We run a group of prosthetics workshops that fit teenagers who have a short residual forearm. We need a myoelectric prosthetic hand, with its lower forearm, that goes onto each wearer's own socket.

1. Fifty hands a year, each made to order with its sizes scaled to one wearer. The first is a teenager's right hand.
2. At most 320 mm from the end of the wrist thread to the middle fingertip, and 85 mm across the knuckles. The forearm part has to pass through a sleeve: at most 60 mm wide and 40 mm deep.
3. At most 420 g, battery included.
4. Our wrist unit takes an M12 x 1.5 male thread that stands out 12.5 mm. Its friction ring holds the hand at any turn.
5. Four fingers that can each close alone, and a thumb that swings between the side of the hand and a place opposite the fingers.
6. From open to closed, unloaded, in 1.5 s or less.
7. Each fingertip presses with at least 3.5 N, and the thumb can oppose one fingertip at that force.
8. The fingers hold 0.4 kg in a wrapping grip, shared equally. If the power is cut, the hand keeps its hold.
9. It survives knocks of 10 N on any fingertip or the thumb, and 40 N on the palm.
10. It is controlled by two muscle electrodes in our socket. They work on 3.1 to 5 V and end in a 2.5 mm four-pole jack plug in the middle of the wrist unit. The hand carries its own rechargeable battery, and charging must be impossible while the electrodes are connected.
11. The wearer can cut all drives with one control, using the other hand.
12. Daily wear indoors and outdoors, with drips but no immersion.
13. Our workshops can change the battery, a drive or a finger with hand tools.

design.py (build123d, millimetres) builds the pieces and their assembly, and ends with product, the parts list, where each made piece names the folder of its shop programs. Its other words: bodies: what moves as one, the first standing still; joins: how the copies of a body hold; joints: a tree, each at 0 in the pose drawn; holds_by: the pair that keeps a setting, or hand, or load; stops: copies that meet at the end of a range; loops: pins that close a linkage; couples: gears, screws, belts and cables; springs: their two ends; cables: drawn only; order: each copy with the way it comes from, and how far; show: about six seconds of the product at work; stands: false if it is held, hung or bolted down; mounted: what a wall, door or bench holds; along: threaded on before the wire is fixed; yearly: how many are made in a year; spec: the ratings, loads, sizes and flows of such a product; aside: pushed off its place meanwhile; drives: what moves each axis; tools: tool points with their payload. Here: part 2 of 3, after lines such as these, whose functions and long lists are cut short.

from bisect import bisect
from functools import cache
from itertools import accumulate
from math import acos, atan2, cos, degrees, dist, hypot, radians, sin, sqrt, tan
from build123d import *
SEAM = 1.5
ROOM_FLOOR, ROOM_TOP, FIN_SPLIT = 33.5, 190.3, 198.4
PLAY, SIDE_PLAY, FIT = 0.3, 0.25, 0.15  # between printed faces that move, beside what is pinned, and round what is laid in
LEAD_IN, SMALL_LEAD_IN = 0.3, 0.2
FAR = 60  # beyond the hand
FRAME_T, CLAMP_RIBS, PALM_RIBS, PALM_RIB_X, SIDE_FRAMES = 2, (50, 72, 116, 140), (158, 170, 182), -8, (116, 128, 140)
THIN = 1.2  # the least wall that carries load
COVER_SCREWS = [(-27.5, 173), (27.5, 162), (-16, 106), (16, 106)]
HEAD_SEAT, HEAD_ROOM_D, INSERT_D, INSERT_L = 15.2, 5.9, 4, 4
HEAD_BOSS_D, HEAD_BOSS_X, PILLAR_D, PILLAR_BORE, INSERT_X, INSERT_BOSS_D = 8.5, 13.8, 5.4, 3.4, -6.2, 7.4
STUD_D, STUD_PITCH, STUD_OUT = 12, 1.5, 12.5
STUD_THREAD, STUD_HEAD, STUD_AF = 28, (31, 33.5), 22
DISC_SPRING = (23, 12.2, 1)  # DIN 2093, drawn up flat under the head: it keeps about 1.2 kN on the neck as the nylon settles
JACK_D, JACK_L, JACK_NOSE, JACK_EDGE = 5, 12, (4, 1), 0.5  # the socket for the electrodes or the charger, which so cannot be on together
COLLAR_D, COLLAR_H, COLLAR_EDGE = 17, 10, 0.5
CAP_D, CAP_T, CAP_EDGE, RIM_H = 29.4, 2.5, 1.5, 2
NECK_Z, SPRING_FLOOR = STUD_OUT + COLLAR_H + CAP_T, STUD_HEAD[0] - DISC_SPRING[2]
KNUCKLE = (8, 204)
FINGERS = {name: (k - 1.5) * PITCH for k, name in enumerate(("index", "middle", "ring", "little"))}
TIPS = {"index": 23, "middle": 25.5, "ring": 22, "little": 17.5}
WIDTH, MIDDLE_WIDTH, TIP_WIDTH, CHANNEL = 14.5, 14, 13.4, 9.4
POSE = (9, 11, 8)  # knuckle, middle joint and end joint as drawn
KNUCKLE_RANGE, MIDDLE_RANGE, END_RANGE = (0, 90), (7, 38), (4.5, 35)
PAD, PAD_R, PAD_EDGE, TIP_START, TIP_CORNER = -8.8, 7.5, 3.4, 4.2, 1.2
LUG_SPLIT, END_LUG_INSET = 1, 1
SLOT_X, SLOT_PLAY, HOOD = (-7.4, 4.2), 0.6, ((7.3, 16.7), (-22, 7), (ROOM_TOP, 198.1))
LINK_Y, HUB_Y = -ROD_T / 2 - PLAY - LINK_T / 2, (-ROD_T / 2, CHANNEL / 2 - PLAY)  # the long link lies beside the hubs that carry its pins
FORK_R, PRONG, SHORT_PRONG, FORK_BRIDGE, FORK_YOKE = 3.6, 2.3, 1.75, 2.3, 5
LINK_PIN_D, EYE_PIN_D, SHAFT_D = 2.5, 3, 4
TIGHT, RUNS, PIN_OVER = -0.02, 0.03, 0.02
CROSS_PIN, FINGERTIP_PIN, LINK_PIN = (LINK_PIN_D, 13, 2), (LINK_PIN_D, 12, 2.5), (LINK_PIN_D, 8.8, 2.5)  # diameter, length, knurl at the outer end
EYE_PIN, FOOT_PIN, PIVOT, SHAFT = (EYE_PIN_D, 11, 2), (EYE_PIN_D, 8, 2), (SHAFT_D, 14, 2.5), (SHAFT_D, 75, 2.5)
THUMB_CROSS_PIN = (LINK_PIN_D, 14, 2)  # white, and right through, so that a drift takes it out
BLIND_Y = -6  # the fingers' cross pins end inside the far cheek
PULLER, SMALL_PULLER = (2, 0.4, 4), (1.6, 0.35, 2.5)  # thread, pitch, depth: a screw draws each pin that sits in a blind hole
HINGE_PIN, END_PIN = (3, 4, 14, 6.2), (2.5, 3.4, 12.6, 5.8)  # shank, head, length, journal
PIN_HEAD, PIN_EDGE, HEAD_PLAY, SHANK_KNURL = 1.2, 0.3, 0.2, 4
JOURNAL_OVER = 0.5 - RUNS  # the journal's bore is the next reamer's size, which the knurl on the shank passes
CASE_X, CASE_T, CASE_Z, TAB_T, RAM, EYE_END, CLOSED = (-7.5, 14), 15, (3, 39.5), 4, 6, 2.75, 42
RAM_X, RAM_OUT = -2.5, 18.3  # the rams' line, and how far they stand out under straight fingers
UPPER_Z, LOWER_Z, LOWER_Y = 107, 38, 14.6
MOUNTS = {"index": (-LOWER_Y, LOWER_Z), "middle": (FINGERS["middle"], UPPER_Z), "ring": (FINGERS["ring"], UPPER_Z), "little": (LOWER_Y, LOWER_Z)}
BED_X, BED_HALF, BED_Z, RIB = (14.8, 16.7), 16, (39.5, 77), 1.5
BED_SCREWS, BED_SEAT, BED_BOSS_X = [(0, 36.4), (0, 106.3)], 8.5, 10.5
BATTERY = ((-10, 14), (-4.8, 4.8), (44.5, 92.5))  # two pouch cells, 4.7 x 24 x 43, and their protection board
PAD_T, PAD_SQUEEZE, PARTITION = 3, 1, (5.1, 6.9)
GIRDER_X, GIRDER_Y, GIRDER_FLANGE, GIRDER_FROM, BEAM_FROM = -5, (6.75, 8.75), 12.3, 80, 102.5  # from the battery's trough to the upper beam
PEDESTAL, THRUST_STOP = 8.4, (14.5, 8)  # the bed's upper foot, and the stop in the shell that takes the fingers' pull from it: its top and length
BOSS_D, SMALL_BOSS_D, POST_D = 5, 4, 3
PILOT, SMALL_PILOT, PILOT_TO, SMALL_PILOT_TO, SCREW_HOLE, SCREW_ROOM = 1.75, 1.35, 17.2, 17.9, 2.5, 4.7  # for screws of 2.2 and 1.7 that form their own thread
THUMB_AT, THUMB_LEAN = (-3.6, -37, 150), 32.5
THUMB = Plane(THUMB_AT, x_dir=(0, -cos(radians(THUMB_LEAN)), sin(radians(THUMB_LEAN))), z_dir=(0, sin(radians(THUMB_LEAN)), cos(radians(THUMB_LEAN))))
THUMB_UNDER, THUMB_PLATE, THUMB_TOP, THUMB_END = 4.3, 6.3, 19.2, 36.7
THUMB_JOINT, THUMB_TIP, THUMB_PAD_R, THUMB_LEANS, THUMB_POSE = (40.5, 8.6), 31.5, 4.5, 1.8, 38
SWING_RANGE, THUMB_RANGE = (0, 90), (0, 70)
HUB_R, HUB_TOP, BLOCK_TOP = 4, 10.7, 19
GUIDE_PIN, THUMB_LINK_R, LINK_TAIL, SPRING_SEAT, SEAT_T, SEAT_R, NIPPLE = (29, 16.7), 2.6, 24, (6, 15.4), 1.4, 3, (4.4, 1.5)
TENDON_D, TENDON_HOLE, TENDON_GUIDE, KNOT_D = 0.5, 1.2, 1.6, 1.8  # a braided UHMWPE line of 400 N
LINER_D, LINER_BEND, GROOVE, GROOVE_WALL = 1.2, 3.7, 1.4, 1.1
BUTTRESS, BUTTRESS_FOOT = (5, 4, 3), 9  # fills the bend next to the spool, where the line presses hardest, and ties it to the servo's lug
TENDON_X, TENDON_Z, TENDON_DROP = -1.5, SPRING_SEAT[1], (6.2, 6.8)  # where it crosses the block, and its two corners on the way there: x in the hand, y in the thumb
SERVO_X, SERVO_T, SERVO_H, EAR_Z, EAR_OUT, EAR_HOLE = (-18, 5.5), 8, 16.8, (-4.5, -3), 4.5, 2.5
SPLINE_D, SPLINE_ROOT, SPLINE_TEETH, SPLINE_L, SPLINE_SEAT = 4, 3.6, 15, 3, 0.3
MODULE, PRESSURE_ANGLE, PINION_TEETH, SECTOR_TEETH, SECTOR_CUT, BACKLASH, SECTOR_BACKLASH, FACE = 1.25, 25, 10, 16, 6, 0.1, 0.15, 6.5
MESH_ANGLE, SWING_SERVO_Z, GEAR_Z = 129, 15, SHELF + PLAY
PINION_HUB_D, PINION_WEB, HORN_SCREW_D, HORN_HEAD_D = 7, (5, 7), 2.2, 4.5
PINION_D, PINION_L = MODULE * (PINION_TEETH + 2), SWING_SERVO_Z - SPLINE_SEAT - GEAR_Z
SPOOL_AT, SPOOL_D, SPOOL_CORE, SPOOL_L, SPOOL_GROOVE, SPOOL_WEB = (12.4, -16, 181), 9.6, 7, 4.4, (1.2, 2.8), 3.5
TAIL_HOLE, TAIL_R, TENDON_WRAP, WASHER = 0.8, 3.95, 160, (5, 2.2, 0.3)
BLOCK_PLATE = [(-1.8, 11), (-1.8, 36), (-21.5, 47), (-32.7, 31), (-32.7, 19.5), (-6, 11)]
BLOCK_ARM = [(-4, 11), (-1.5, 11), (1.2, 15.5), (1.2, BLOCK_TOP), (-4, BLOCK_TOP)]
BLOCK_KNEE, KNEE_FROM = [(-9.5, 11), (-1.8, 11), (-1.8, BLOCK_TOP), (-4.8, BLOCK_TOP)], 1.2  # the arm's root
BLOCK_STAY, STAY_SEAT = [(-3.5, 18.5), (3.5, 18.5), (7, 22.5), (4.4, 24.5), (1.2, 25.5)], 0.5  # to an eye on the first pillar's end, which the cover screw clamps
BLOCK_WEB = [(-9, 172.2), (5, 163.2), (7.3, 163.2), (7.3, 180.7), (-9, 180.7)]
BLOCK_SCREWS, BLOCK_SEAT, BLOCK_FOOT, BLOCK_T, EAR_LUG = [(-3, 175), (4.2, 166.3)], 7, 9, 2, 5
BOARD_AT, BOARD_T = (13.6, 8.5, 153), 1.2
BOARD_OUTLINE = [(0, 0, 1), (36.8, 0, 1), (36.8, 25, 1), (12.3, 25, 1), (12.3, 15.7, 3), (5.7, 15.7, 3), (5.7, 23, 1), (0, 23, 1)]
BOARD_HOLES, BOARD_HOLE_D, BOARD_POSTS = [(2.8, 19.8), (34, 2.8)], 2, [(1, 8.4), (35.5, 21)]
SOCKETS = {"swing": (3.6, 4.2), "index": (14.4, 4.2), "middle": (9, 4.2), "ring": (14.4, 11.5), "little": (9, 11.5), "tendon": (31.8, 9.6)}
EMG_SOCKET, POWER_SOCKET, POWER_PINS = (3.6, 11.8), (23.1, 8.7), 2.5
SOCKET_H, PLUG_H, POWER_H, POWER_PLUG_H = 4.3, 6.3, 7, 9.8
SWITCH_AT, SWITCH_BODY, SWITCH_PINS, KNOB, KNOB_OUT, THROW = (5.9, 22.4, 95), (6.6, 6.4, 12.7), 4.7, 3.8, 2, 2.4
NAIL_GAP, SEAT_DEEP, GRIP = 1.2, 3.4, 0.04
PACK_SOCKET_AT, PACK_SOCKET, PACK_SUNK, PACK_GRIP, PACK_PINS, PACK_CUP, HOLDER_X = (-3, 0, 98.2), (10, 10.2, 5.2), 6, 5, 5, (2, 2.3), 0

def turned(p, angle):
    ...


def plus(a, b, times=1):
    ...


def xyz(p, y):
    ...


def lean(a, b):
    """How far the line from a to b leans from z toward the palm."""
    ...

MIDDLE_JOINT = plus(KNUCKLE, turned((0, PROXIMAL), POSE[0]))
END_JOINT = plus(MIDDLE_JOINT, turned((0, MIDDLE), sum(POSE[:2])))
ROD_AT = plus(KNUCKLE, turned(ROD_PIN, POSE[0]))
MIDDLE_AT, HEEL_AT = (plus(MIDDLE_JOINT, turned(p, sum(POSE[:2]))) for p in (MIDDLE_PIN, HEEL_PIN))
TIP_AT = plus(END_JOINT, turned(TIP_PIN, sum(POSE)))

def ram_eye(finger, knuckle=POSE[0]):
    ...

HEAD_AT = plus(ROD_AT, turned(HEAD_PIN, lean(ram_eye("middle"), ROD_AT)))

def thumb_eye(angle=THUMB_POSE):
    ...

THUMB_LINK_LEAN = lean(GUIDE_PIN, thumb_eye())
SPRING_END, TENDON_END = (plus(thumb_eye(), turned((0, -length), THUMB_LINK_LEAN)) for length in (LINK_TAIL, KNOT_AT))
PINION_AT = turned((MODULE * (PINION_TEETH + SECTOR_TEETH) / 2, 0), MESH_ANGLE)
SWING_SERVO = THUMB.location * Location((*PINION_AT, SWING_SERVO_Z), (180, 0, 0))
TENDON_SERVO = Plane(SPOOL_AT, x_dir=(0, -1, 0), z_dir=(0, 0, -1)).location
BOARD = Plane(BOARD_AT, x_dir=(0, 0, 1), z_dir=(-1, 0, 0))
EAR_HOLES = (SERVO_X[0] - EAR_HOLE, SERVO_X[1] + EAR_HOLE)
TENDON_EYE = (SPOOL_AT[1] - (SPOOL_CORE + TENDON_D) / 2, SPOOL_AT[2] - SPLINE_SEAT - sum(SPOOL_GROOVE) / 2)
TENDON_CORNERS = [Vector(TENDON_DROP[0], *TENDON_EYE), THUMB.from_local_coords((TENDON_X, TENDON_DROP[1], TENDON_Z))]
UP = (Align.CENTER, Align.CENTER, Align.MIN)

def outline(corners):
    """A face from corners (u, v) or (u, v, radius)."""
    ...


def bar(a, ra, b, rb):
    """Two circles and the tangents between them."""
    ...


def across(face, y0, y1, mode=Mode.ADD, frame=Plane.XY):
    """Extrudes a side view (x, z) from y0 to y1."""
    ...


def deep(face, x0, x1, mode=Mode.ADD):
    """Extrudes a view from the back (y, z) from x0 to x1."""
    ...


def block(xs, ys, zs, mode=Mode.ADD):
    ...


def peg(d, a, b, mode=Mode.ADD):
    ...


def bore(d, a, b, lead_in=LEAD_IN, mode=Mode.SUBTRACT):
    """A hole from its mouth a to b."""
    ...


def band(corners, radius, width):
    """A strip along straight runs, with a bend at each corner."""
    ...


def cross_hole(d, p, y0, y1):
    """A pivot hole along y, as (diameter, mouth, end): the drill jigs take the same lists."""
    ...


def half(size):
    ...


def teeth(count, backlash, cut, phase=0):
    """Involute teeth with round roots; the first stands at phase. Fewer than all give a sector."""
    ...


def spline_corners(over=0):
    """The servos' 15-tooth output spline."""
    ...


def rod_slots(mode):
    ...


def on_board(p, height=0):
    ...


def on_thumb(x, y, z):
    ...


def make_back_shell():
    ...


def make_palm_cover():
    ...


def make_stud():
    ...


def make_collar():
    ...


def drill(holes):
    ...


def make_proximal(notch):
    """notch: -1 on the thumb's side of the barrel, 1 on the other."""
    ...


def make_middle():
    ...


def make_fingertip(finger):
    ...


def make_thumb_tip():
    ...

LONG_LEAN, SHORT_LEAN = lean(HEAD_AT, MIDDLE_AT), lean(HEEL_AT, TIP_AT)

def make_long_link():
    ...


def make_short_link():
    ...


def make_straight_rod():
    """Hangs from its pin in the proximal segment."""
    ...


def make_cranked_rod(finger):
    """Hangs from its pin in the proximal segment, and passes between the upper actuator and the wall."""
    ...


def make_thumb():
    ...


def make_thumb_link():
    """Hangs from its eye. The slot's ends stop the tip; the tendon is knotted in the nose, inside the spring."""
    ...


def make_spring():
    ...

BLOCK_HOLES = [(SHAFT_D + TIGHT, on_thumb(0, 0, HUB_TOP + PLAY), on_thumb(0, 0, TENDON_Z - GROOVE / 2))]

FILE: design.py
def make_thumb_block():
    """Carries both servos, bears the top of the thumb's pivot, leads the tendon's tube to the swing axis and shuts the hood."""
    face = PINION_AT[1] - SERVO_T / 2 - 0.1
    upper, arm, pillar = SPOOL_AT[0] - SERVO_T / 2 - 0.1, face - BLOCK_T - 2 * PLAY, COVER_SCREWS[0]
    ears = (SERVO_X[0] - EAR_OUT, SERVO_X[0] - FIT), (SERVO_X[1] + FIT, SERVO_X[1] + EAR_OUT)
    drop = TENDON_CORNERS[1] - TENDON_CORNERS[0]
    guide, run = Plane(TENDON_CORNERS[0], x_dir=(1, 0, 0), z_dir=(0, drop.Z, -drop.Y)), hypot(drop.Y, drop.Z)
    way = [(LINER_BEND, 0), (0, 0), (drop.X, -run), (drop.X - LINER_BEND, -run)]
    gusset = [(0, 0), (BUTTRESS[0], 0), (BUTTRESS[0], -BUTTRESS[1]), (0, -BUTTRESS_FOOT)]
    with BuildPart() as part:
        across(outline(BLOCK_PLATE), face - BLOCK_T, face, frame=THUMB)
        across(outline(BLOCK_ARM), 0, arm, frame=THUMB)
        across(outline(BLOCK_STAY), INSERT_X - THUMB_AT[0], arm, frame=THUMB)
        peg(INSERT_BOSS_D + 2 * PLAY, (INSERT_X, *pillar), (THUMB_AT[0] + arm, *pillar))
        bore(PILLAR_D + 2 * FIT, (THUMB_AT[0] + arm, *pillar), (STAY_SEAT, *pillar))
        bore(PILLAR_BORE, (INSERT_X, *pillar), (STAY_SEAT, *pillar), 0)
        with Locations(THUMB):
            peg(2 * HUB_R, (0, 0, HUB_TOP + PLAY), (0, 0, BLOCK_TOP))
        across(outline(BLOCK_KNEE), KNEE_FROM, face, frame=THUMB)
        deep(outline(BLOCK_WEB), THUMB_AT[0] + face - 0.5, BLOCK_FOOT)
        block((upper - BLOCK_T, upper), (SPOOL_AT[1] - ears[1][1], SPOOL_AT[1] - ears[0][0]), (TENDON_EYE[1] - GROOVE / 2 - RIB, ROOM_TOP - FIT))
        shut = (HOOD[1][0] + FIT, HOOD[1][1] - FIT)
        block((HOOD[0][0], upper), shut, (ROOM_TOP - FIT, HOOD[2][1] - FIT))
        block((SEAM + FIT, upper), shut, (ROOM_TOP - FIT, ROOM_TOP + THIN))
        rod_slots(Mode.SUBTRACT)
        extrude(guide.offset(-GROOVE / 2 - GROOVE_WALL) * band(way, LINER_BEND, GROOVE + 2 * GROOVE_WALL), GROOVE + GROOVE_WALL, dir=guide.z_dir)
        extrude(guide.offset(-GROOVE / 2 - GROOVE_WALL) * outline(gusset), GROOVE + GROOVE_WALL, dir=guide.z_dir)
        with Locations(guide):
            block((0, BUTTRESS[0]), (-BUTTRESS[1], 0), (0, BUTTRESS[2]))
        for servo, lug in ((SWING_SERVO, (EAR_Z[0], EAR_Z[0] - EAR_LUG)), (TENDON_SERVO, (EAR_Z[1], EAR_Z[1] + EAR_LUG))):
            with Locations(servo):
                for xs, x in zip(ears, EAR_HOLES):
                    block(xs, (-SERVO_T / 2, SERVO_T / 2 + 0.5), lug)
                    bore(SMALL_PILOT, (x, 0, lug[0]), (x, 0, lug[1]), SMALL_LEAD_IN)
        with Locations(TENDON_SERVO):
            peg(SPOOL_D + 2 * PLAY, (0, 0, 0), (0, 0, SPOOL_L + 2), Mode.SUBTRACT)
        # the groove, and the slot in which the tube follows the thumb
        extrude(guide.offset(-GROOVE / 2) * band(way, LINER_BEND, GROOVE), GROOVE + PLAY, dir=guide.z_dir, mode=Mode.SUBTRACT)
        (x, nose), y, out = (TENDON_X + v for v in half(GROOVE)), GROOVE / 2, 2 * HUB_R
        fan = [(x, -out), (out, -out), (out, y), (nose, y, LINER_BEND - y), (nose, LINER_BEND + y), (x, LINER_BEND + y)]
        extrude(THUMB.offset(TENDON_Z - GROOVE / 2) * outline(fan), GROOVE, dir=THUMB.z_dir, mode=Mode.SUBTRACT)
        for y, z in BLOCK_SCREWS:
            peg(SCREW_ROOM, (0, y, z), (BLOCK_SEAT, y, z), Mode.SUBTRACT)
            bore(SCREW_HOLE, (BLOCK_SEAT, y, z), (BLOCK_FOOT, y, z), 0)
        # the second screw's head lies in a notch that is open to the edge
        y, z = BLOCK_SCREWS[1]
        block((0, BLOCK_SEAT), (y - SCREW_ROOM / 2 - FIT, FAR), (z - SCREW_ROOM / 2 - THIN, z + SCREW_ROOM / 2 + FIT), Mode.SUBTRACT)
        drill(BLOCK_HOLES)
    return part.part


def spline_socket(floor):
    peg(SPLINE_ROOT, (0, 0, 0), (0, 0, floor), Mode.SUBTRACT)
    extrude(outline(spline_corners(0.02)), SPLINE_L + 0.1, dir=(0, 0, 1), mode=Mode.SUBTRACT)


def make_pinion():
    with BuildPart() as part:
        Cylinder(PINION_HUB_D / 2, PINION_L, align=UP)
        chamfer(part.edges().sort_by(Axis.Z)[0], LEAD_IN)
        extrude(Plane.XY.offset(PINION_L - FACE) * teeth(PINION_TEETH, BACKLASH, PINION_TEETH), FACE, dir=(0, 0, 1))
        spline_socket(PINION_WEB[0])
        bore(HORN_HEAD_D, (0, 0, PINION_L), (0, 0, PINION_WEB[1]), 0)
        bore(HORN_SCREW_D, (0, 0, 0), (0, 0, PINION_L), 0)
    return part.part


def make_spool():
    with BuildPart() as part:
        with BuildSketch(Plane.XZ):
            r, core = SPOOL_D / 2, SPOOL_CORE / 2
            Polygon((0, 0), (r, 0), (r, SPOOL_GROOVE[0]), (core, SPOOL_GROOVE[0]), (core, SPOOL_GROOVE[1]), (r, SPOOL_GROOVE[1]), (r, SPOOL_L), (0, SPOOL_L), align=None)
        revolve(axis=Axis.Z)
        spline_socket(SPOOL_WEB)
        bore(HORN_SCREW_D, (0, 0, 0), (0, 0, SPOOL_L), 0)
        bore(TAIL_HOLE, (TAIL_R, 0, SPOOL_L), (TAIL_R, 0, SPOOL_GROOVE[1]), SMALL_LEAD_IN)
    return part.part


def headed_pin(shank, head, length, journal):
    with BuildPart() as part:
        Cylinder(head / 2, PIN_HEAD, align=UP)
        Cylinder((shank + JOURNAL_OVER) / 2, PIN_HEAD + journal, align=UP)
        Cylinder((shank + PIN_OVER) / 2, length, align=UP)
        chamfer(part.edges().sort_by(Axis.Z)[-1], PIN_EDGE)
    return part.part


def make_hinge_pin():
    return headed_pin(*HINGE_PIN)


def make_end_pin():
    return headed_pin(*END_PIN)


def make_pin(size, puller=None):
    """Stands on its outer, knurled end."""
    with BuildPart() as part:
        Cylinder(size[0] / 2, size[1], align=UP)
        inner, outer = (part.edges().filter_by(GeomType.CIRCLE).sort_by(Axis.Z)[k] for k in (-1, 0))
        chamfer([inner] if puller else [inner, outer], PIN_EDGE)
        if puller:
            d, pitch, depth = puller
            bore(d, (0, 0, 0), (0, 0, depth), 0)
            bore(d - pitch, (0, 0, 0), (0, 0, depth + 1), 0)
    return part.part


def foot_lugs(y):
    """From the outer to the inner face of the lugs that take an actuator's tab."""
    out = TAB_T / 2 + SIDE_PLAY + (PRONG if abs(y) == LOWER_Y else SHORT_PRONG)
    return (y + out, y - out) if y > 0 else (y - out, y + out)


BED_HOLES = [cross_hole(EYE_PIN_D + TIGHT, (RAM_X, z), *foot_lugs(y)) for y, z in MOUNTS.values()]


def make_bed():
    """Takes the four actuators and the battery. It is lowered over the leads, which lie in the back shell and pass under its upper beam."""
    under, (floor, back), zs = RAM_X + CASE_X[1], BED_X, BATTERY[2]
    front, foot, wide = RAM_X + CASE_X[0] + 1, zs[0] - PAD_T + PAD_SQUEEZE, foot_lugs(LOWER_Y)[0]
    low, high, beam = LOWER_Z + CASE_Z[0] - FIT, UPPER_Z + CASE_Z[0] - FIT, foot_lugs(FINGERS["ring"])[0]
    with BuildPart() as part:
        block(BED_X, half(2 * BED_HALF), BED_Z)
        # the lower beam
        z = LOWER_Z
        across(outline([(front, low), (front, z), (RAM_X - EYE_PIN_D, z - EYE_PIN_D), (RAM_X + EYE_PIN_D, z - EYE_PIN_D), (under, z), (under, low)]), -wide, wide)
        across(outline([(under, z), (floor, z), (back, BED_Z[0]), (back, low), (under, low)]), -BED_HALF, BED_HALF)
        block((BED_SEAT, BED_BOSS_X), half(BOSS_D + 2), (BED_SCREWS[0][1] - BOSS_D / 2, foot))
        # the battery's trough; its lead lies between two ledges at the top
        block((front, back), half(2 * PARTITION[1]), (low, zs[1] + RIB))
        block((front, floor), half(2 * PARTITION[0]), (foot, zs[1]), Mode.SUBTRACT)
        block((front, floor), half(2 * (PARTITION[0] - RIB)), (zs[1], zs[1] + RIB), Mode.SUBTRACT)
        # the upper beam, its foot and its girders
        block((INSERT_X + PLAY, under), half(2 * beam), (BEAM_FROM, high))
        block((under, back), half(PEDESTAL), (BEAM_FROM, high))
        for side in (-1, 1):
            block((under + FIT, floor), (side * BED_HALF, side * (BED_HALF - RIB)), (low, BED_Z[1]))
            block((GIRDER_X, under), [side * y for y in GIRDER_Y], (GIRDER_FROM, BEAM_FROM))
            block((under - FRAME_T, under), (side * GIRDER_Y[0], side * GIRDER_FLANGE), (GIRDER_FROM, BEAM_FROM))
        for y, z in MOUNTS.values():
            block((front, RAM_X + RAM / 2 + FIT), [y + v for v in half(TAB_T + 2 * SIDE_PLAY)], (z - EYE_END - PLAY, z + CASE_Z[0]), Mode.SUBTRACT)
        for y, z in BED_SCREWS:
            peg(BOSS_D + 2 * SIDE_PLAY, (BED_BOSS_X, y, z), (back, y, z), Mode.SUBTRACT)
            peg(SCREW_ROOM, (front, y, z), (BED_SEAT, y, z), Mode.SUBTRACT)
            bore(SCREW_HOLE, (BED_SEAT, y, z), (BED_BOSS_X, y, z), 0)
        drill(BED_HOLES)
    return part.part


def make_board():
    with BuildPart() as part:
        extrude(outline(BOARD_OUTLINE), BOARD_T, dir=(0, 0, 1))
        with Locations(*((*p, BOARD_T) for p in BOARD_HOLES)):
            Hole(BOARD_HOLE_D / 2)
    return part.part


# Bought parts


def make_actuator_case():
    with BuildPart() as part:
        block(CASE_X, half(CASE_T), CASE_Z)
        fillet(part.edges().filter_by(Axis.Z), 1.5)
        chamfer(part.faces().sort_by(Axis.Z)[-1].edges(), 0.5)
        across(bar((0, 0), EYE_END, (0, CASE_Z[0]), EYE_END), *half(TAB_T))
        block(half(RAM + 0.1), half(RAM + 0.1), (CASE_Z[0] + 2, CASE_Z[1]), Mode.SUBTRACT)
        peg(EYE_PIN_D + 0.05, (0, -RAM, 0), (0, RAM, 0), Mode.SUBTRACT)
    return part.part


def make_actuator_ram():
    with BuildPart() as part:
        block(half(RAM), half(RAM), (CASE_Z[0] + 2 - CLOSED, EYE_END))
        fillet(part.edges().filter_by(Axis.Y).group_by(Axis.Z)[-1], EYE_END - 0.2)
        peg(EYE_PIN_D + 0.05, (0, -RAM, 0), (0, RAM, 0), Mode.SUBTRACT)
    return part.part


def make_servo_case():
    with BuildPart() as part:
        block(SERVO_X, half(SERVO_T), (-SERVO_H, 0))
        fillet(part.edges().filter_by(Axis.Z), 1)
        block((SERVO_X[0] - EAR_OUT, SERVO_X[1] + EAR_OUT), half(SERVO_T - 1), EAR_Z)
        for x in EAR_HOLES:
            peg(1.9, (x, 0, EAR_Z[0]), (x, 0, EAR_Z[1]), Mode.SUBTRACT)
        peg(SPLINE_D + 0.05, (0, 0, 0), (0, 0, -5), Mode.SUBTRACT)
    return part.part


def make_servo_output():
    with BuildPart() as part:
        peg(SPLINE_D, (0, 0, -4.95), (0, 0, SPLINE_SEAT))
        peg(SPLINE_D + 1.5, (0, 0, 0.05), (0, 0, SPLINE_SEAT))
        extrude(Plane.XY.offset(SPLINE_SEAT) * outline(spline_corners()), SPLINE_L, dir=(0, 0, 1))
        peg(2, (0, 0, -2.5), (0, 0, SPLINE_SEAT + SPLINE_L), Mode.SUBTRACT)
    return part.part


def pack_key(wide, high):
    """An XT30's section: round on the minus side."""
    (y0, y1), (z0, z1) = half(wide), half(high)
    return outline([(y0, z0, 0.4 * high), (y1, z0), (y1, z1), (y0, z1, 0.4 * high)])


def make_battery():
    with BuildPart() as part:
        block(*BATTERY)
        fillet(part.edges().filter_by(Axis.Z), 1.5)
    return part.part


def make_battery_socket():
    """Its mouth is at the origin."""
    (long, wide, high), (d, cup) = PACK_SOCKET, PACK_CUP
    with BuildPart() as part:
        deep(pack_key(wide, high), 0, long)
        deep(pack_key(wide - THIN, high - THIN), 0, PACK_SUNK, Mode.SUBTRACT)
        for y in half(PACK_PINS):
            peg(d, (long, y, 0), (long + cup, y, 0))
    return part.part


def make_battery_plug():
    (wide, high), (d, cup) = PACK_SOCKET[1:], PACK_CUP
    with BuildPart() as part:
        deep(pack_key(wide, high), -PACK_GRIP, 0)
        deep(pack_key(wide - THIN + GRIP, high - THIN + GRIP), 0, PACK_SUNK)
        for y in half(PACK_PINS):
            peg(d, (-PACK_GRIP, y, 0), (-PACK_GRIP - cup, y, 0))
    return part.part


def make_battery_pad():
    with BuildPart() as part:
        Box(20, 8, PAD_T, align=UP)
    return part.part


def make_socket(long, wide, high):
    """A keyed upright header: its slot takes the plug's rib."""
    with BuildPart() as part:
        Box(wide, long, high, align=UP)
        block(half(wide - 1), half(long - 1), (1, high), Mode.SUBTRACT)
        block((0, wide), half(1), (1, high), Mode.SUBTRACT)
    return part.part


def make_plug(long, wide, high):
    with BuildPart() as part:
        block(half(wide - 1 + GRIP), half(long - 1 + GRIP), (1, high))
        block((0, wide / 2), half(0.9), (1, high))
    return part.part


def make_switch_body():
    wide, long, high = SWITCH_BODY
    with BuildPart() as part:
        block(half(wide), (-long, 0), half(high))
        block(half(KNOB + 0.1), (-3, 0), half(KNOB + THROW), Mode.SUBTRACT)
        for z in (-SWITCH_PINS, 0, SWITCH_PINS):
            block(half(2), (-long - 3, -long), (z - 0.4, z + 0.4))
    return part.part


def make_switch_knob():
    with BuildPart() as part:
        block(half(KNOB), (-2.95, KNOB_OUT), half(KNOB))
        chamfer(part.faces().sort_by(Axis.Y)[-1].edges(), 0.4)
    return part.part


def make_electrode_socket():
    with BuildPart() as part:
        peg(JACK_NOSE[0] - 0.1, (0, 0, 0), (0, 0, JACK_NOSE[1]))
        peg(JACK_D - 0.04, (0, 0, JACK_NOSE[1]), (0, 0, JACK_L))
        bore(2.5, (0, 0, 0), (0, 0, JACK_L - 1))
    return part.part


def make_ring(outer, inner, thick):
    with BuildPart() as part:
        Cylinder(outer / 2, thick, align=UP)
        Hole(inner / 2)
    return part.part


def make_screw(d, length, head_d, head_h, key=0, point=0.25):
    """With a hexagon socket if key is given, else a pan head with a cross recess."""
    with BuildPart() as part:
        with BuildSketch(Plane.XZ):
            edge = head_h * (0.1 if key else 0.4)
            Polygon((0, -length), (d / 2 - min(point, 0.4 * d), -length), (d / 2, point - length), (d / 2, 0), (head_d / 2, 0), (head_d / 2, head_h - edge), (head_d / 2 - edge, head_h), (0, head_h), align=None)
        revolve(axis=Axis.Z)
        with BuildSketch(Plane.XY.offset(head_h)):
            if key:
                RegularPolygon(key / 2, 6, major_radius=False)
            else:
                Rectangle(d, d / 4)
                Rectangle(d / 4, d)
        extrude(amount=-head_h * 0.55, mode=Mode.SUBTRACT)
    return part.part


def make_insert():
    with BuildPart() as part:
        peg(INSERT_D, (0, 0, 0), (0, 0, -INSERT_L))
        peg(3, (0, 0, 0), (0, 0, -INSERT_L), Mode.SUBTRACT)
    return part.part


def at(p, y, angle=0):
    return Location(xyz(p, y), (0, -angle, 0))


def along(p, way):
    return Plane(p, z_dir=way).location


def pin_at(p, y, way=1):
    return along(xyz(p, y), (0, way, 0))


X, Y, Z, PALM, RADIAL, DOWN = (1, 0, 0), (0, 1, 0), (0, 0, 1), (-1, 0, 0), (0, -1, 0), (0, 0, -1)
THUMB_TIP_AT = THUMB.location * at(THUMB_JOINT, 0, THUMB_POSE - 90)
PINION_TURN, SPOOL_TURN = Rot(0, 0, 180 - MESH_ANGLE), Rot(0, 0, -TENDON_WRAP)
SEATED = Pos(0, 0, SPLINE_SEAT)
SIGNAL, EMG, POWER = (5, 2.9), (6, 2.9), (9.9, 5.8)

if __name__ == "__main__":
    ys = FINGERS.values()
    radial, ulnar, middle, long_link, short_link, rod = make_proximal(-1), make_proximal(1), make_middle(), make_long_link(), make_short_link(), make_straight_rod()
    hinge_pin, end_pin, case, ram, servo, output = make_hinge_pin(), make_end_pin(), make_actuator_case(), make_actuator_ram(), make_servo_case(), make_servo_output()
    thumb_pin, link_pin, eye_pin = map(make_pin, (THUMB_CROSS_PIN, LINK_PIN, EYE_PIN))
    cross_pin, fingertip_pin, foot_pin = (make_pin(size, SMALL_PULLER) for size in (CROSS_PIN, FINGERTIP_PIN, FOOT_PIN))
    cover_screw, insert, bed_screw = make_screw(3, 25, 5.5, 3, key=2.5), make_insert(), make_screw(2.2, 8, 4.2, 1.8, point=1.7)
    ear_screw, board_screw = make_screw(1.7, 6, 3.2, 1.4, point=1.3), make_screw(1.7, 5, 3.2, 1.4, point=1.3)
    socket, plug = make_socket(*SIGNAL, SOCKET_H), make_plug(*SIGNAL, PLUG_H)
    rod_at = {f: at(ROD_AT, y, lean(ram_eye(f), ROD_AT)) for f, y in FINGERS.items()}
    placed = lambda p, turn=0: BOARD.location * Location((*p, BOARD_T), turn)
    assembly = Compound(children=[
        Location() * make_back_shell(),  # Back shell-1
        Location() * make_palm_cover(),  # Palm cover-1
        *[along((HEAD_SEAT, *p), X) * cover_screw for p in COVER_SCREWS],  # Cover screw
        *[along((INSERT_X, *p), X) * insert for p in COVER_SCREWS],  # Insert
        Location() * make_stud(),  # Stud-1
        Pos(0, 0, SPRING_FLOOR) * make_ring(*DISC_SPRING),  # Disc spring-1
        Pos(0, 0, STUD_OUT) * make_collar(),  # Collar-1
        Location() * make_electrode_socket(),  # Electrode socket-1
        pin_at(KNUCKLE, -SHAFT[1] / 2) * make_pin(SHAFT),  # Knuckle shaft-1
        *[at(KNUCKLE, FINGERS[f], POSE[0]) * radial for f in ("index", "ring")],  # Proximal A
        *[at(KNUCKLE, FINGERS[f], POSE[0]) * ulnar for f in ("middle", "little")],  # Proximal B
        *[at(MIDDLE_JOINT, y, sum(POSE[:2])) * middle for y in ys],  # Middle segment
        at(END_JOINT, FINGERS["index"], sum(POSE)) * make_fingertip("index"),  # Index tip-1
        at(END_JOINT, FINGERS["middle"], sum(POSE)) * make_fingertip("middle"),  # Middle tip-1
        at(END_JOINT, FINGERS["ring"], sum(POSE)) * make_fingertip("ring"),  # Ring tip-1
        at(END_JOINT, FINGERS["little"], sum(POSE)) * make_fingertip("little"),  # Little tip-1
        *[at(HEAD_AT, y + LINK_Y, LONG_LEAN) * long_link for y in ys],  # Long link
        *[at(HEEL_AT, y, SHORT_LEAN) * short_link for y in ys],  # Short link
        rod_at["index"] * make_cranked_rod("index"),  # Index rod-1
        *[rod_at[f] * rod for f in ("middle", "ring")],  # Straight rod
        rod_at["little"] * make_cranked_rod("little"),  # Little rod-1
        *[pin_at(MIDDLE_JOINT, y - WIDTH / 2) * hinge_pin for y in ys],  # Hinge pin
        THUMB.location * pin_at(THUMB_JOINT, -WIDTH / 2) * hinge_pin,  # Hinge pin-5
        *[pin_at(END_JOINT, y + END_LUG_INSET - MIDDLE_WIDTH / 2) * end_pin for y in ys],  # End pin
        *[pin_at(p, y + BLIND_Y + CROSS_PIN[1], -1) * cross_pin for y in ys for p in (ROD_AT, MIDDLE_AT)],  # Cross pin
        *[pin_at(TIP_AT, y + TIP_WIDTH / 2, -1) * fingertip_pin for y in ys],  # Fingertip pin
        *[THUMB.location * pin_at(p, -way * THUMB_CROSS_PIN[1] / 2, way) * thumb_pin for p, way in ((GUIDE_PIN, 1), (thumb_eye(), -1))],  # Thumb pin
        *[pin_at(p, y + HUB_Y[1], -1) * link_pin for y in ys for p in (HEAD_AT, HEEL_AT)],  # Link pin
        Location() * make_bed(),  # Bed-1
        *[along((BED_SEAT, *p), PALM) * bed_screw for p in BED_SCREWS],  # Mounting screw
        *[at((RAM_X, z), y) * case for y, z in MOUNTS.values()],  # Actuator
        *[at(ram_eye(f), y) * ram for f, (y, z) in MOUNTS.items()],  # Actuator ram
        *[pin_at((RAM_X, z), y - way * FOOT_PIN[1] / 2, way) * foot_pin for (y, z), way in zip(MOUNTS.values(), (1, 1, -1, -1))],  # Foot pin
        *[pin_at(ram_eye(f), MOUNTS[f][0] - way * EYE_PIN[1] / 2, way) * eye_pin for f, way in zip(FINGERS, (1, -1, -1, -1))],  # Eye pin
        THUMB.location * make_thumb(),  # Thumb-1
        THUMB_TIP_AT * make_thumb_tip(),  # Thumb tip-1
        THUMB.location * at(thumb_eye(), 0, THUMB_LINK_LEAN) * make_thumb_link(),  # Thumb link-1
        THUMB.location * at(SPRING_SEAT, 0, lean(SPRING_SEAT, SPRING_END)) * make_spring(),  # Return spring-1
        THUMB.location * Pos(0, 0, 0.2) * make_pin(PIVOT, PULLER),  # Thumb pivot-1
        Location() * make_thumb_block(),  # Thumb block-1
        *[along((BLOCK_SEAT, *p), PALM) * bed_screw for p in BLOCK_SCREWS],  # Mounting screw
        *[place * servo for place in (SWING_SERVO, TENDON_SERVO)],  # Servo
        *[place * output for place in (SWING_SERVO * PINION_TURN, TENDON_SERVO * SPOOL_TURN)],  # Servo output
        *[place * Pos(x, 0, 0) * ear_screw for place in (SWING_SERVO * Pos(0, 0, EAR_Z[1]), TENDON_SERVO * Pos(0, 0, EAR_Z[0]) * Rot(180, 0, 0)) for x in EAR_HOLES],  # Servo screw
        SWING_SERVO * PINION_TURN * SEATED * make_pinion(),  # Pinion-1
        SWING_SERVO * SEATED * Pos(0, 0, PINION_WEB[1]) * make_screw(2, 8, 4, 1.6),  # Pinion screw-1
        TENDON_SERVO * SPOOL_TURN * SEATED * make_spool(),  # Spool-1
        TENDON_SERVO * SEATED * Pos(0, 0, SPOOL_L) * make_ring(*WASHER),  # Spool washer-1
        TENDON_SERVO * SEATED * Pos(0, 0, SPOOL_L + WASHER[2]) * make_screw(2, 5, 4, 1.6),  # Spool screw-1
        Location() * make_battery(),  # Battery-1
        Pos(sum(BATTERY[0]) / 2 + 1, 0, BATTERY[2][0] - PAD_T + PAD_SQUEEZE) * make_battery_pad(),  # Battery pad-1
        Pos(PACK_SOCKET_AT) * make_battery_socket(),  # Battery socket-1
        Pos(PACK_SOCKET_AT) * make_battery_plug(),  # Battery plug-1

        Pos(SWITCH_AT) * make_switch_body(),  # Main switch-1
        Pos(SWITCH_AT) * Pos(0, 0, -THROW / 2) * make_switch_knob(),  # Switch knob-1
        BOARD.location * make_board(),  # Controller board-1
        *[placed(p) * board_screw for p in BOARD_HOLES],  # Board screw
        *[placed(p) * socket for p in SOCKETS.values()],  # Drive socket
        *[placed(p) * plug for p in SOCKETS.values()],  # Drive plug
        placed(EMG_SOCKET) * make_socket(*EMG, SOCKET_H),  # Signal socket-1
        placed(EMG_SOCKET) * make_plug(*EMG, PLUG_H),  # Signal plug-1
        placed(POWER_SOCKET, 90) * make_socket(*POWER, POWER_H),  # Power socket-1
        placed(POWER_SOCKET, 90) * make_plug(*POWER, POWER_PLUG_H),  # Power plug-1
    ])


def lead(d, colours, corners):
    """The cores of a lead, laid round straight runs, with a bend of three diameters and a little more at each corner."""
    corners, lay = [Vector(c) for c in corners], d / 2 / sin(radians(180 / len(colours))) if len(colours) > 1 else 0
    ways = [(b - a).normalized() for a, b in zip(corners, corners[1:])]
    points = [(corners[0], ways[0])]
    for corner, a, b in zip(corners[1:], ways, ways[1:]):
        back = (3.05 * d + lay) * tan(radians(a.get_angle(b)) / 2)
        points += [(corner - a * back, a), (corner + b * back, b)]
    points.append((corners[-1], ways[-1]))
    points = [p for p, q in zip(points, points[1:] + [None]) if q is None or (q[0] - p[0]).dot(q[1]) > 0.2]
    cores = []
    for k, colour in enumerate(colours):
        aside, was, through = Plane((0, 0, 0), z_dir=ways[0]).from_local_coords(turned((lay, 0), 360 * k / len(colours))), ways[0], []
        for p, way in points:
            aside, was = aside - (was + way) * (aside.dot(way) / (1 + was.dot(way))), way
            through.append(["frame", list(p + aside), list(way)])
        cores.append({"d": d, "finish": f"{colour} plastic", "through": through})
    return cores


LANE, DEEP_LANE, ABOVE, RISE = 13.1, 15.9, 3.6, 150  # the leads run along the back wall, rise past the board's edge and come down on their plugs


def to_plug(y, socket, aside=0):
    x, to_y, to_z = on_board(socket, BOARD_T + PLUG_H)
    return [(LANE, y, RISE), (ABOVE, to_y + aside, RISE), (ABOVE, to_y, to_z), (x, to_y, to_z)]


def from_actuator(finger):
    y, z = MOUNTS[finger]
    y -= 5 * y / abs(y)
    return [(RAM_X + CASE_X[1], y, z + 8), (LANE, y, z + 10.5)]


def on_servo(servo, *points):
    return [tuple((servo * Pos(p)).position) for p in points]


def from_switch(pin, y, lane=LANE):
    """From a tag to the back wall. The middle tag is the battery's; the lower one runs the hand, the upper one charges it."""
    x, tag_y, z = SWITCH_AT[0], SWITCH_AT[1] - SWITCH_BODY[1] - 2.2, SWITCH_AT[2] + pin * SWITCH_PINS
    return [(x, tag_y, z), (lane, y, z)]


def from_pack(pole):
    """Along the pack's end, with enough length for the plug to be drawn while the pack stays in."""
    x, y, z = Vector(PACK_SOCKET_AT) + (-PACK_GRIP - PACK_CUP[1] / 2, pole * PACK_PINS / 2, 0)
    top = BATTERY[2][1] + POWER_CORE / 2
    return [(BATTERY[0][1] - 4, y, top), (x, y, top), (x, y, z)]


def from_socket(pole):
    x, y, z = Vector(PACK_SOCKET_AT) + (PACK_SOCKET[0] + PACK_CUP[1] / 2, pole * PACK_PINS / 2, 0)
    return [(x, y, z), (LANE + 0.9 - pole, y, z)]


def to_power(y, pin):
    """Low between the two rows of sockets, and in a short arch onto the plug."""
    x, to_y, to_z = on_board(plus(POWER_SOCKET, (POWER_PINS * pin, 0)), BOARD_T + POWER_PLUG_H)
    low, top, rise, gap = 9.6 - 1.3 * pin, -2.6 - 1.3 * pin, 166 - 1.3 * pin, to_y - 0.5
    return [(LANE + 0.7 - 1.3 * pin, y, 112), (LANE + 0.7 - 1.3 * pin, 12.6, 135), (LANE + 0.7 - 1.3 * pin, 12.6, 146), (low, gap, 153.6), (low, gap, rise), (top, to_y, rise), (top, to_y, to_z), (x, to_y, to_z)]


CORE, POWER_CORE, DRIVE_LEAD, EMG_LEAD = 0.7, 1.2, ("orange", "red", "brown"), ("red", "white", "yellow", "black")
LEAD_OUT = [(SERVO_X[0], 0, 2 - SERVO_H), (SERVO_X[0] - 4, 0, 2 - SERVO_H)]
SWING_PLUG, TENDON_PLUG = (on_board(SOCKETS[name], BOARD_T + PLUG_H) for name in ("swing", "tendon"))
TENDON_PULL = dist(GUIDE_PIN, thumb_eye(THUMB_RANGE[0])) - dist(GUIDE_PIN, thumb_eye(THUMB_RANGE[1]))
LINK_RANGE = [lean(GUIDE_PIN, thumb_eye(a)) - THUMB_LINK_LEAN + THUMB_POSE - a for a in THUMB_RANGE[::-1]]
SPOOL_RATIO = -degrees(TENDON_PULL / ((SPOOL_CORE + TENDON_D) / 2)) / (LINK_RANGE[1] - LINK_RANGE[0])
liner, = lead(LINER_D, ["white"], [(TENDON_DROP[0] + LINER_BEND - 0.3, *TENDON_EYE), *TENDON_CORNERS, on_thumb(TENDON_X, 0, TENDON_Z), on_thumb(SPRING_SEAT[0] + NIPPLE[1], 0, TENDON_Z)])
liner["through"][-2:] = [["thumb", p, way] for on, p, way in liner["through"][-2:]]
tendon = {"d": TENDON_D, "finish": "grey nylon", "through": [
    *(["spool", [*plus(SPOOL_AT, turned(((SPOOL_CORE + TENDON_D) / 2, 0), wrap - 90)), TENDON_EYE[1]], [*turned((-1, 0), wrap), 0]] for wrap in (TENDON_WRAP, TENDON_WRAP / 2)),
    ["frame", [SPOOL_AT[0], *TENDON_EYE], list(PALM)], *liner["through"], ["thumb link", on_thumb(*xyz(TENDON_END, 0)), list(THUMB.x_dir)]]}

WHITE, BLACK = {"material": "PA12", "finish": "white plastic"}, {"material": "stainless steel 303", "finish": "blackened steel"}
ACTUATOR = "micro linear actuator PQ12-63-6-R, lead screw, 6 V 0.55 A, 45 N, holds 25 N without current, 15 mm/s, 20 mm stroke, with potentiometer and driver"
SERVO = "steel-gear micro servo 23.5 x 8 x 17 (X08 Plus kind), two ball bearings, 6 V 0.6 A, 0.36 N m, 180 degrees"
SWITCH = "sub-miniature changeover slide switch 28 V 6 A"
PRINTED = ["Back shell", "Palm cover", "Proximal A", "Proximal B", "Middle segment", "Index tip", "Middle tip", "Ring tip", "Little tip", "Long link", "Short link",
           "Straight rod", "Thumb", "Thumb tip", "Thumb link", "Bed"]
PINS = ["Knuckle shaft", "Hinge pin", "End pin", "Link pin", "Eye pin"]
DRAWN_PINS = {"Cross pin": SMALL_PULLER, "Fingertip pin": SMALL_PULLER, "Foot pin": SMALL_PULLER, "Thumb pivot": PULLER}
PROXIMALS = dict(zip(FINGERS, ("Proximal A-1", "Proximal B-1", "Proximal A-2", "Proximal B-2")))
RODS = dict(zip(FINGERS, ("Index rod-1", "Straight rod-1", "Straight rod-2", "Little rod-1")))
SOCKET_COPIES = [*(f"Drive socket-{k}" for k in range(1, 7)), "Signal socket-1", "Power socket-1"]
PLUG_COPIES = [name.replace("socket", "plug") for name in SOCKET_COPIES]


def copies(name, *numbers):
    return [f"{name}-{k}" for k in numbers]


def put(names, way=None, travel=20):
    names = [names] if isinstance(names, str) else names
    return {"put": names, "from": list(way), "travel": travel} if way else {"put": names}


def hinge(name, on, moves, p, y, span=None, drawn=0):
    joint = {"name": name, "type": "hinge", "on": on, "moves": moves, "at": xyz(p, y), "axis": RADIAL}
    return {**joint, "range": [a - drawn for a in span]} if span else joint


bodies, joins, joints, loops, drives, tools, finger_steps = {"frame": ["Back shell-1"]}, [], [], [], [], [], []
for k, (f, y) in enumerate(FINGERS.items(), 1):
    first, second, tip, push, long, short, ram_of = (f"{f} {b}" for b in ("proximal", "middle", "tip", "push rod", "long link", "short link", "ram"))
    cross, link, tip_copy = [*copies("Cross pin", 2 * k - 1, 2 * k), f"Fingertip pin-{k}"], copies("Link pin", 2 * k - 1, 2 * k), f"{f.title()} tip-1"
    held = {first: [PROXIMALS[f], cross[0]], second: [f"Middle segment-{k}", f"Hinge pin-{k}", cross[1]], tip: [tip_copy, f"End pin-{k}", cross[2]],
            push: [RODS[f], link[0], f"Eye pin-{k}"], short: [f"Short link-{k}", link[1]]}
    bodies |= held | {long: [f"Long link-{k}"], ram_of: [f"Actuator ram-{k}"]}
    joins += [[pin, piece, "press"] for piece, *pins in held.values() for pin in pins] + [[f"Foot pin-{k}", "Bed-1", "press"]]
    joints += [hinge(f"{f} knuckle", "frame", first, KNUCKLE, y, KNUCKLE_RANGE, POSE[0]),
               hinge(f"{f} middle joint", first, second, MIDDLE_JOINT, y, MIDDLE_RANGE, POSE[1]),
               hinge(f"{f} end joint", second, tip, END_JOINT, y, END_RANGE, POSE[2]),
               hinge(f"{f} rod pin", first, push, ROD_AT, y), hinge(f"{f} head pin", push, long, HEAD_AT, y + LINK_Y), hinge(f"{f} heel pin", long, short, HEEL_AT, y),
               {"name": f"{f} stroke", "type": "slide", "on": "frame", "moves": ram_of, "at": xyz(ram_eye(f), MOUNTS[f][0]), "axis": Z,
                "range": [MOUNTS[f][1] + CLOSED + out - ram_eye(f)[1] for out in (0, 20)]}]
    loops += [{"between": [push, ram_of], "at": xyz(ram_eye(f), MOUNTS[f][0]), "axis": Y}, {"between": [long, second], "at": xyz(MIDDLE_AT, y + LINK_Y), "axis": Y},
              {"between": [short, tip], "at": xyz(TIP_AT, y), "axis": Y}]
    # The lever runs from 6.6 to 11.6 mm: rated is the 25 N that the screw holds without current, on the least; peak and speed are 45 N and 15 mm/s on the mean
    # A fingertip presses with 4.3 to 6.7 N. Under a harder push the screw runs back, until the proximal segment meets its bay.
    drives.append({"joint": f"{f} knuckle", "by": [f"Actuator-{k}", f"Actuator ram-{k}"], "rated": 0.165, "peak": 0.46, "speed": 83})
    tools.append({"on": tip_copy, "at": xyz(plus(END_JOINT, turned((PAD, TIPS[f] - PAD_R), sum(POSE))), y), "payload_kg": 0.1})
    finger_steps += [
        {"group": f"{f} linkage", "steps": [put(f"Long link-{k}"), put([RODS[f], f"Short link-{k}"], Y), put(link, Y)]},
        {"group": f, "steps": [put(PROXIMALS[f]), put(f"Middle segment-{k}", Y), put(f"Hinge pin-{k}", RADIAL),
                               {"put": [f"@{f} linkage"], "path": [xyz(turned(move, sum(POSE[:2])), 0) for move in ((0, 3), (-30, 0))]},
                               put(tip_copy, xyz(turned((0, 1), sum(POSE)), 0)), put(f"End pin-{k}", RADIAL), put(cross, Y)]}]

tools.append({"on": "Thumb tip-1", "at": tuple((THUMB_TIP_AT * Pos(PAD, 0, THUMB_TIP - THUMB_PAD_R)).position), "payload_kg": 0.2})
THUMB_UP, THUMB_DOWN = list(THUMB.z_dir), list(-THUMB.z_dir)
EYE_PIN_WAY, RING_RAM_IN = [[0, EYE_PIN[1] + 0.2, 0], [-30, 0, 0]], {"Actuator ram-3": [0, 0, -16]}
CLOSE = lambda angle: {f"{f} knuckle": angle - POSE[0] for f in FINGERS}

product = {
    "name": "Myoelectric prosthetic hand",
    "yearly": 50,  # scaled to each child and made to order
    "pieces": {
        **{name: {"folder": name.lower().replace(" ", "_"), **WHITE} for name in PRINTED},
        "Thumb block": {"folder": "thumb_block", "material": "PA12", "finish": "black plastic"},
        "Stud": {"folder": "stud", **BLACK, "threads": [{"male": True, "d": STUD_D, "pitch": STUD_PITCH, "from": [0, 0, 0], "to": [0, 0, STUD_THREAD]}]},
        **{name: {"folder": name.lower().replace(" ", "_"), "material": "aluminium 7075-T6", "finish": "white paint"} for name in ("Index rod", "Little rod")},
        "Collar": {"folder": "collar", "material": "aluminium 6061-T6", "finish": "white paint",
                   "threads": [{"male": False, "d": STUD_D, "pitch": STUD_PITCH, "from": [0, 0, 0], "to": [0, 0, COLLAR_H + CAP_T]}]},
        **{name: {"folder": name.lower().replace(" ", "_"), **BLACK} for name in PINS},
        **{name: {"folder": name.lower().replace(" ", "_"), **BLACK, "threads": [{"male": False, "d": d, "pitch": pitch, "from": [0, 0, 0], "to": [0, 0, depth]}]}
           for name, (d, pitch, depth) in DRAWN_PINS.items()},
        "Thumb pin": {"folder": "thumb_pin", "material": "acetal (POM)", "finish": "white plastic"},
        "Pinion": {"folder": "pinion", "material": "brass C360", "finish": "brass"},
        "Spool": {"folder": "spool", "material": "brass C360", "finish": "brass"},
        "Return spring": {"folder": "return_spring", "material": "stainless steel 304", "finish": "stainless steel"},
        "Controller board": {"folder": "controller_board", "material": "FR4", "finish": "green plastic"},
        "Cover screw": {"bought": "ISO4762 M3x25", "finish": "blackened steel"},
        "Insert": {"bought": "INSERT M3x4"},
        "Mounting screw": {"bought": "TAPPING 2.2x8"},
        "Servo screw": {"bought": "TAPPING 1.7x6"},
        "Board screw": {"bought": "TAPPING 1.7x5"},
        "Pinion screw": {"bought": "ISO7045 M2x8"},
        "Spool screw": {"bought": "ISO7045 M2x5"},
        "Spool washer": {"bought": "ISO7089 M2"},
        "Disc spring": {"bought": "disc spring DIN 2093, 23 x 12.2 x 1, 1.6 high when free", "finish": "blackened steel", "material": "spring steel", "grams": 2.4},
        "Actuator": {"bought": ACTUATOR, "finish": "black plastic", "material": "PA6-GF30", "grams": 17},
        "Actuator ram": {"bought": ACTUATOR, "finish": "dark grey plastic", "material": "PA6-GF30", "grams": 2},
        "Servo": {"bought": SERVO, "finish": "black plastic", "material": "aluminium 6061-T6", "grams": 8.5},
        "Servo output": {"bought": SERVO, "finish": "steel", "material": "steel C45", "grams": 0.5,
                         "threads": [{"male": False, "d": 2, "pitch": 0.4, "from": [0, 0, SPLINE_SEAT + SPLINE_L], "to": [0, 0, -2.5]}]},
        "Battery": {"bought": "lithium polymer battery pack 2S 7.4 V 400 mAh 4 A, 48 x 24 x 9.6, with lead, protection board, balancer and thermistor cut-off", "finish": "#2f5fa8 plastic", "material": "PVC", "grams": 22},
        "Battery pad": {"bought": f"self-adhesive foam pad 20 x 8 x {PAD_T}", "finish": "black foam", "material": "foam", "grams": 0.1},
        "Battery plug": {"bought": "XT30 plug, 2 poles, 15 A", "finish": "yellow plastic", "material": "PA6", "grams": 0.9},
        "Battery socket": {"bought": "XT30 socket, 2 poles, 15 A", "finish": "yellow plastic", "material": "PA6", "grams": 0.7},
        "Main switch": {"bought": SWITCH, "finish": "steel", "material": "PBT-GF30", "grams": 1.6},
        "Switch knob": {"bought": SWITCH, "finish": "white plastic", "material": "PA6", "grams": 0.2},
        "Electrode socket": {"bought": "2.5 mm jack socket, 4 poles", "finish": "black plastic", "material": "PA6", "grams": 0.6},
        **{f"{name} {part}": {"bought": f"JST {kind} {'header' if part == 'socket' else 'plug'}, {rating}", "finish": "ivory plastic", "material": "PA6", "grams": grams}
           for name, kind, rating, grams in (("Drive", "SH", "3 poles, 1 A", 0.1), ("Signal", "SH", "4 poles, 1 A", 0.1), ("Power", "XH", "3 poles, 3 A", 0.4)) for part in ("socket", "plug")},
    },
    "bodies": {
        **bodies,
        "thumb": ["Thumb-1", "Thumb pin-1", "Return spring-1"],
        "thumb tip": ["Thumb tip-1", "Hinge pin-5", "Thumb pin-2"],
        "thumb link": ["Thumb link-1"],
        "pinion": ["Servo output-1", "Pinion-1", "Pinion screw-1"],
        "spool": ["Servo output-2", "Spool-1", "Spool washer-1", "Spool screw-1"],
        "knob": ["Switch knob-1"],
    },
    "joins": [
        *joins,
        *[[name, "Palm cover-1", "press"] for name in copies("Insert", 1, 2, 3, 4)],  # knurled, and melted in with a hot tip
        ["Knuckle shaft-1", "Back shell-1", "press"], ["Thumb pivot-1", "Back shell-1", "press"], ["Thumb pivot-1", "Thumb block-1", "press"],  # the block only locates the pivot
        ["Thumb pin-1", "Thumb-1", "press"], ["Hinge pin-5", "Thumb tip-1", "press"], ["Thumb pin-2", "Thumb tip-1", "press"],
        ["Main switch-1", "Back shell-1", "glue"], ["Battery socket-1", "Back shell-1", "glue"], ["Electrode socket-1", "Stud-1", "glue"],
        ["Battery pad-1", "Bed-1", "glue"],
        *[[name, "Controller board-1", "solder"] for name in SOCKET_COPIES],
        # The plugs hold by their contacts and friction locks, and are pulled by hand
        ["Battery plug-1", "Battery socket-1", "press"], *[[a, b, "press"] for a, b in zip(PLUG_COPIES, SOCKET_COPIES)],
    ],
    "joints": [
        *joints,
        {"name": "thumb swing", "type": "hinge", "on": "frame", "moves": "thumb", "at": on_thumb(0, 0, THUMB_PLATE), "axis": THUMB_DOWN, "range": SWING_RANGE},
        {"name": "thumb end joint", "type": "hinge", "on": "thumb", "moves": "thumb tip", "at": on_thumb(*xyz(THUMB_JOINT, 0)), "axis": PALM, "range": [a - THUMB_POSE for a in THUMB_RANGE]},
        {"name": "thumb link pin", "type": "hinge", "on": "thumb tip", "moves": "thumb link", "at": on_thumb(*xyz(thumb_eye(), 0)), "axis": PALM, "range": LINK_RANGE},
        {"name": "pinion", "type": "hinge", "on": "frame", "moves": "pinion", "at": tuple(SWING_SERVO.position), "axis": THUMB_DOWN},
        {"name": "spool", "type": "hinge", "on": "frame", "moves": "spool", "at": SPOOL_AT, "axis": Z},
        {"name": "main switch", "type": "slide", "on": "frame", "moves": "knob", "at": SWITCH_AT, "axis": Z, "range": [0, THROW], "holds_by": ["Main switch-1", "Switch knob-1"]},
    ],
    "stops": [{"joint": "main switch", "at": end, "between": ["Switch knob-1", "Main switch-1"]} for end in (0, THROW)],
    "loops": [*loops, {"between": ["thumb link", "thumb"], "type": "slot", "at": on_thumb(*xyz(GUIDE_PIN, 0)), "axis": X,
                       "along": list(Vector(on_thumb(*xyz(thumb_eye(), 0))) - Vector(on_thumb(*xyz(GUIDE_PIN, 0))))}],
    "couples": [
        {"follows": "pinion", "drive": "thumb swing", "ratio": -SECTOR_TEETH / PINION_TEETH, "between": ["Pinion-1", "Thumb-1"]},
        # The spool leads: it winds the tendon in and pulls the link, and the spring takes the link back
        {"follows": "spool", "drive": "thumb link pin", "ratio": SPOOL_RATIO, "cable": True},
    ],
    "springs": [{"copy": "Return spring-1", "from": ["thumb", on_thumb(*xyz(SPRING_SEAT, 0))], "to": ["thumb link", on_thumb(*xyz(SPRING_END, 0))]}],
    "drives": [
        *drives,
        # Each servo gives 0.14 N m for good, 0.36 stalled and 360 degrees a second, and runs back under more. The tendon keeps 0.7 of its pull
        # in its tube, and the spring takes 3.3 N: rated is on the least lever, 5.3 mm, and peak on the mean, 8.6; the pad opposes with 7.5 N for good.
        {"joint": "thumb swing", "by": ["Servo-1", "Servo output-1"], "rated": 0.21, "peak": 0.55, "speed": 225},
        {"joint": "thumb end joint", "by": ["Servo-2", "Servo output-2"], "rated": 0.12, "peak": 0.54, "speed": 155},
    ],
    "tools": tools,
    # Rails: 7.4 V, 3 A with all drives stalled, from the battery through its plug, the main switch (the stop: it cuts all drives), the power plug and a slow 3 A fuse to the converter;
    # 6 V, then 3.4 A, from the board's converter; 4 V, 25 mA, from its regulator, for the controller and, through a diode, the electrodes;
    # 9 V, 0.25 A from a plug-in supply, through the socket in the stud, to the board's charger, which reaches the pack only with the main switch off.
    # Each actuator (0.55 A) and servo (0.6 A) holds its own driver and potentiometer, and takes 6 V, ground and a pulse by a three-core lead from its drive socket.
    # Each drive socket has a MOSFET switch and a shunt of its own. When a finger's current reaches the grip that the muscle signal asks for, or after 0.1 s of stall,
    # the controller switches it off, and its screw holds; a servo is eased back to 0.2 A at most.
    # The two electrodes, which are part of the wearer's socket, work on 3.1 to 5 V: they take 3.6 V and ground, and give two signals, by a four-core lead through the stud.
    "cables": [
        *lead(CORE, DRIVE_LEAD, [*from_actuator("index"), (LANE, -8.5, 118), (LANE, 2.3, 138), *to_plug(2.3, SOCKETS["index"], -4.5)]),
        *lead(CORE, DRIVE_LEAD, [*from_actuator("middle"), (LANE, 4, 136), *to_plug(4, SOCKETS["middle"], -2.5)]),
        *lead(CORE, DRIVE_LEAD, [*from_actuator("ring"), (LANE, 6, 135), *to_plug(6, SOCKETS["ring"], -4.5)]),
        *lead(CORE, DRIVE_LEAD, [*from_actuator("little"), (LANE, 9.6, 78), (DEEP_LANE, 8.2, 90), (DEEP_LANE, 8.2, 101), (DEEP_LANE, 5.9, 112), (LANE, 7.8, 135), *to_plug(7.8, SOCKETS["little"], -2.5)]),
        *lead(CORE, DRIVE_LEAD, [*on_servo(SWING_SERVO, *LEAD_OUT), (ABOVE + 0.9, SWING_PLUG[1] - 1, RISE + 1.2), (ABOVE, *SWING_PLUG[1:]), SWING_PLUG]),
        *lead(CORE, DRIVE_LEAD, [*on_servo(TENDON_SERVO, *LEAD_OUT), (10.5, 6, 188.6), (9.5, 12.5, 188.6), (ABOVE + 0.7, 13.5, 188.6), (ABOVE, *TENDON_PLUG[1:]), TENDON_PLUG]),
        *lead(CORE - 0.1, EMG_LEAD, [(0, 0, JACK_L), (0, 0, 34.4), (8, 10.5, 34.6), (12.4, 16.4, 36.6), (13.4, 17.6, 41), (13.4, 17.6, 78), (DEEP_LANE, 9.9, 92), (DEEP_LANE, 9.9, 101),
                                     (DEEP_LANE, 7.6, 112), (LANE, 9.6, 135), *to_plug(9.6, EMG_SOCKET)]),
        *lead(POWER_CORE, ["red"], from_pack(1)),
        *lead(POWER_CORE, ["black"], from_pack(-1)),
        *lead(POWER_CORE, ["red"], [*from_socket(1), (LANE, 6.5, PACK_SOCKET_AT[2]), *from_switch(0, 13.8)[::-1]]),
        *lead(POWER_CORE, ["black"], [*from_socket(-1), (LANE + 1.3, 10.6, PACK_SOCKET_AT[2]), *to_power(10.6, -1)]),
        *lead(POWER_CORE, ["red"], [*from_switch(-1, 13.8, LANE + 1.5), (LANE + 1.5, 12.6, 97.5), (LANE + 0.4, 10.6, 103), *to_power(10.6, 0)]),
        *lead(CORE, ["orange"], [*from_switch(1, 13.4), (LANE - 0.6, 11.6, 104), *to_power(10.6, 1)]),
        liner,
        tendon,
    ],
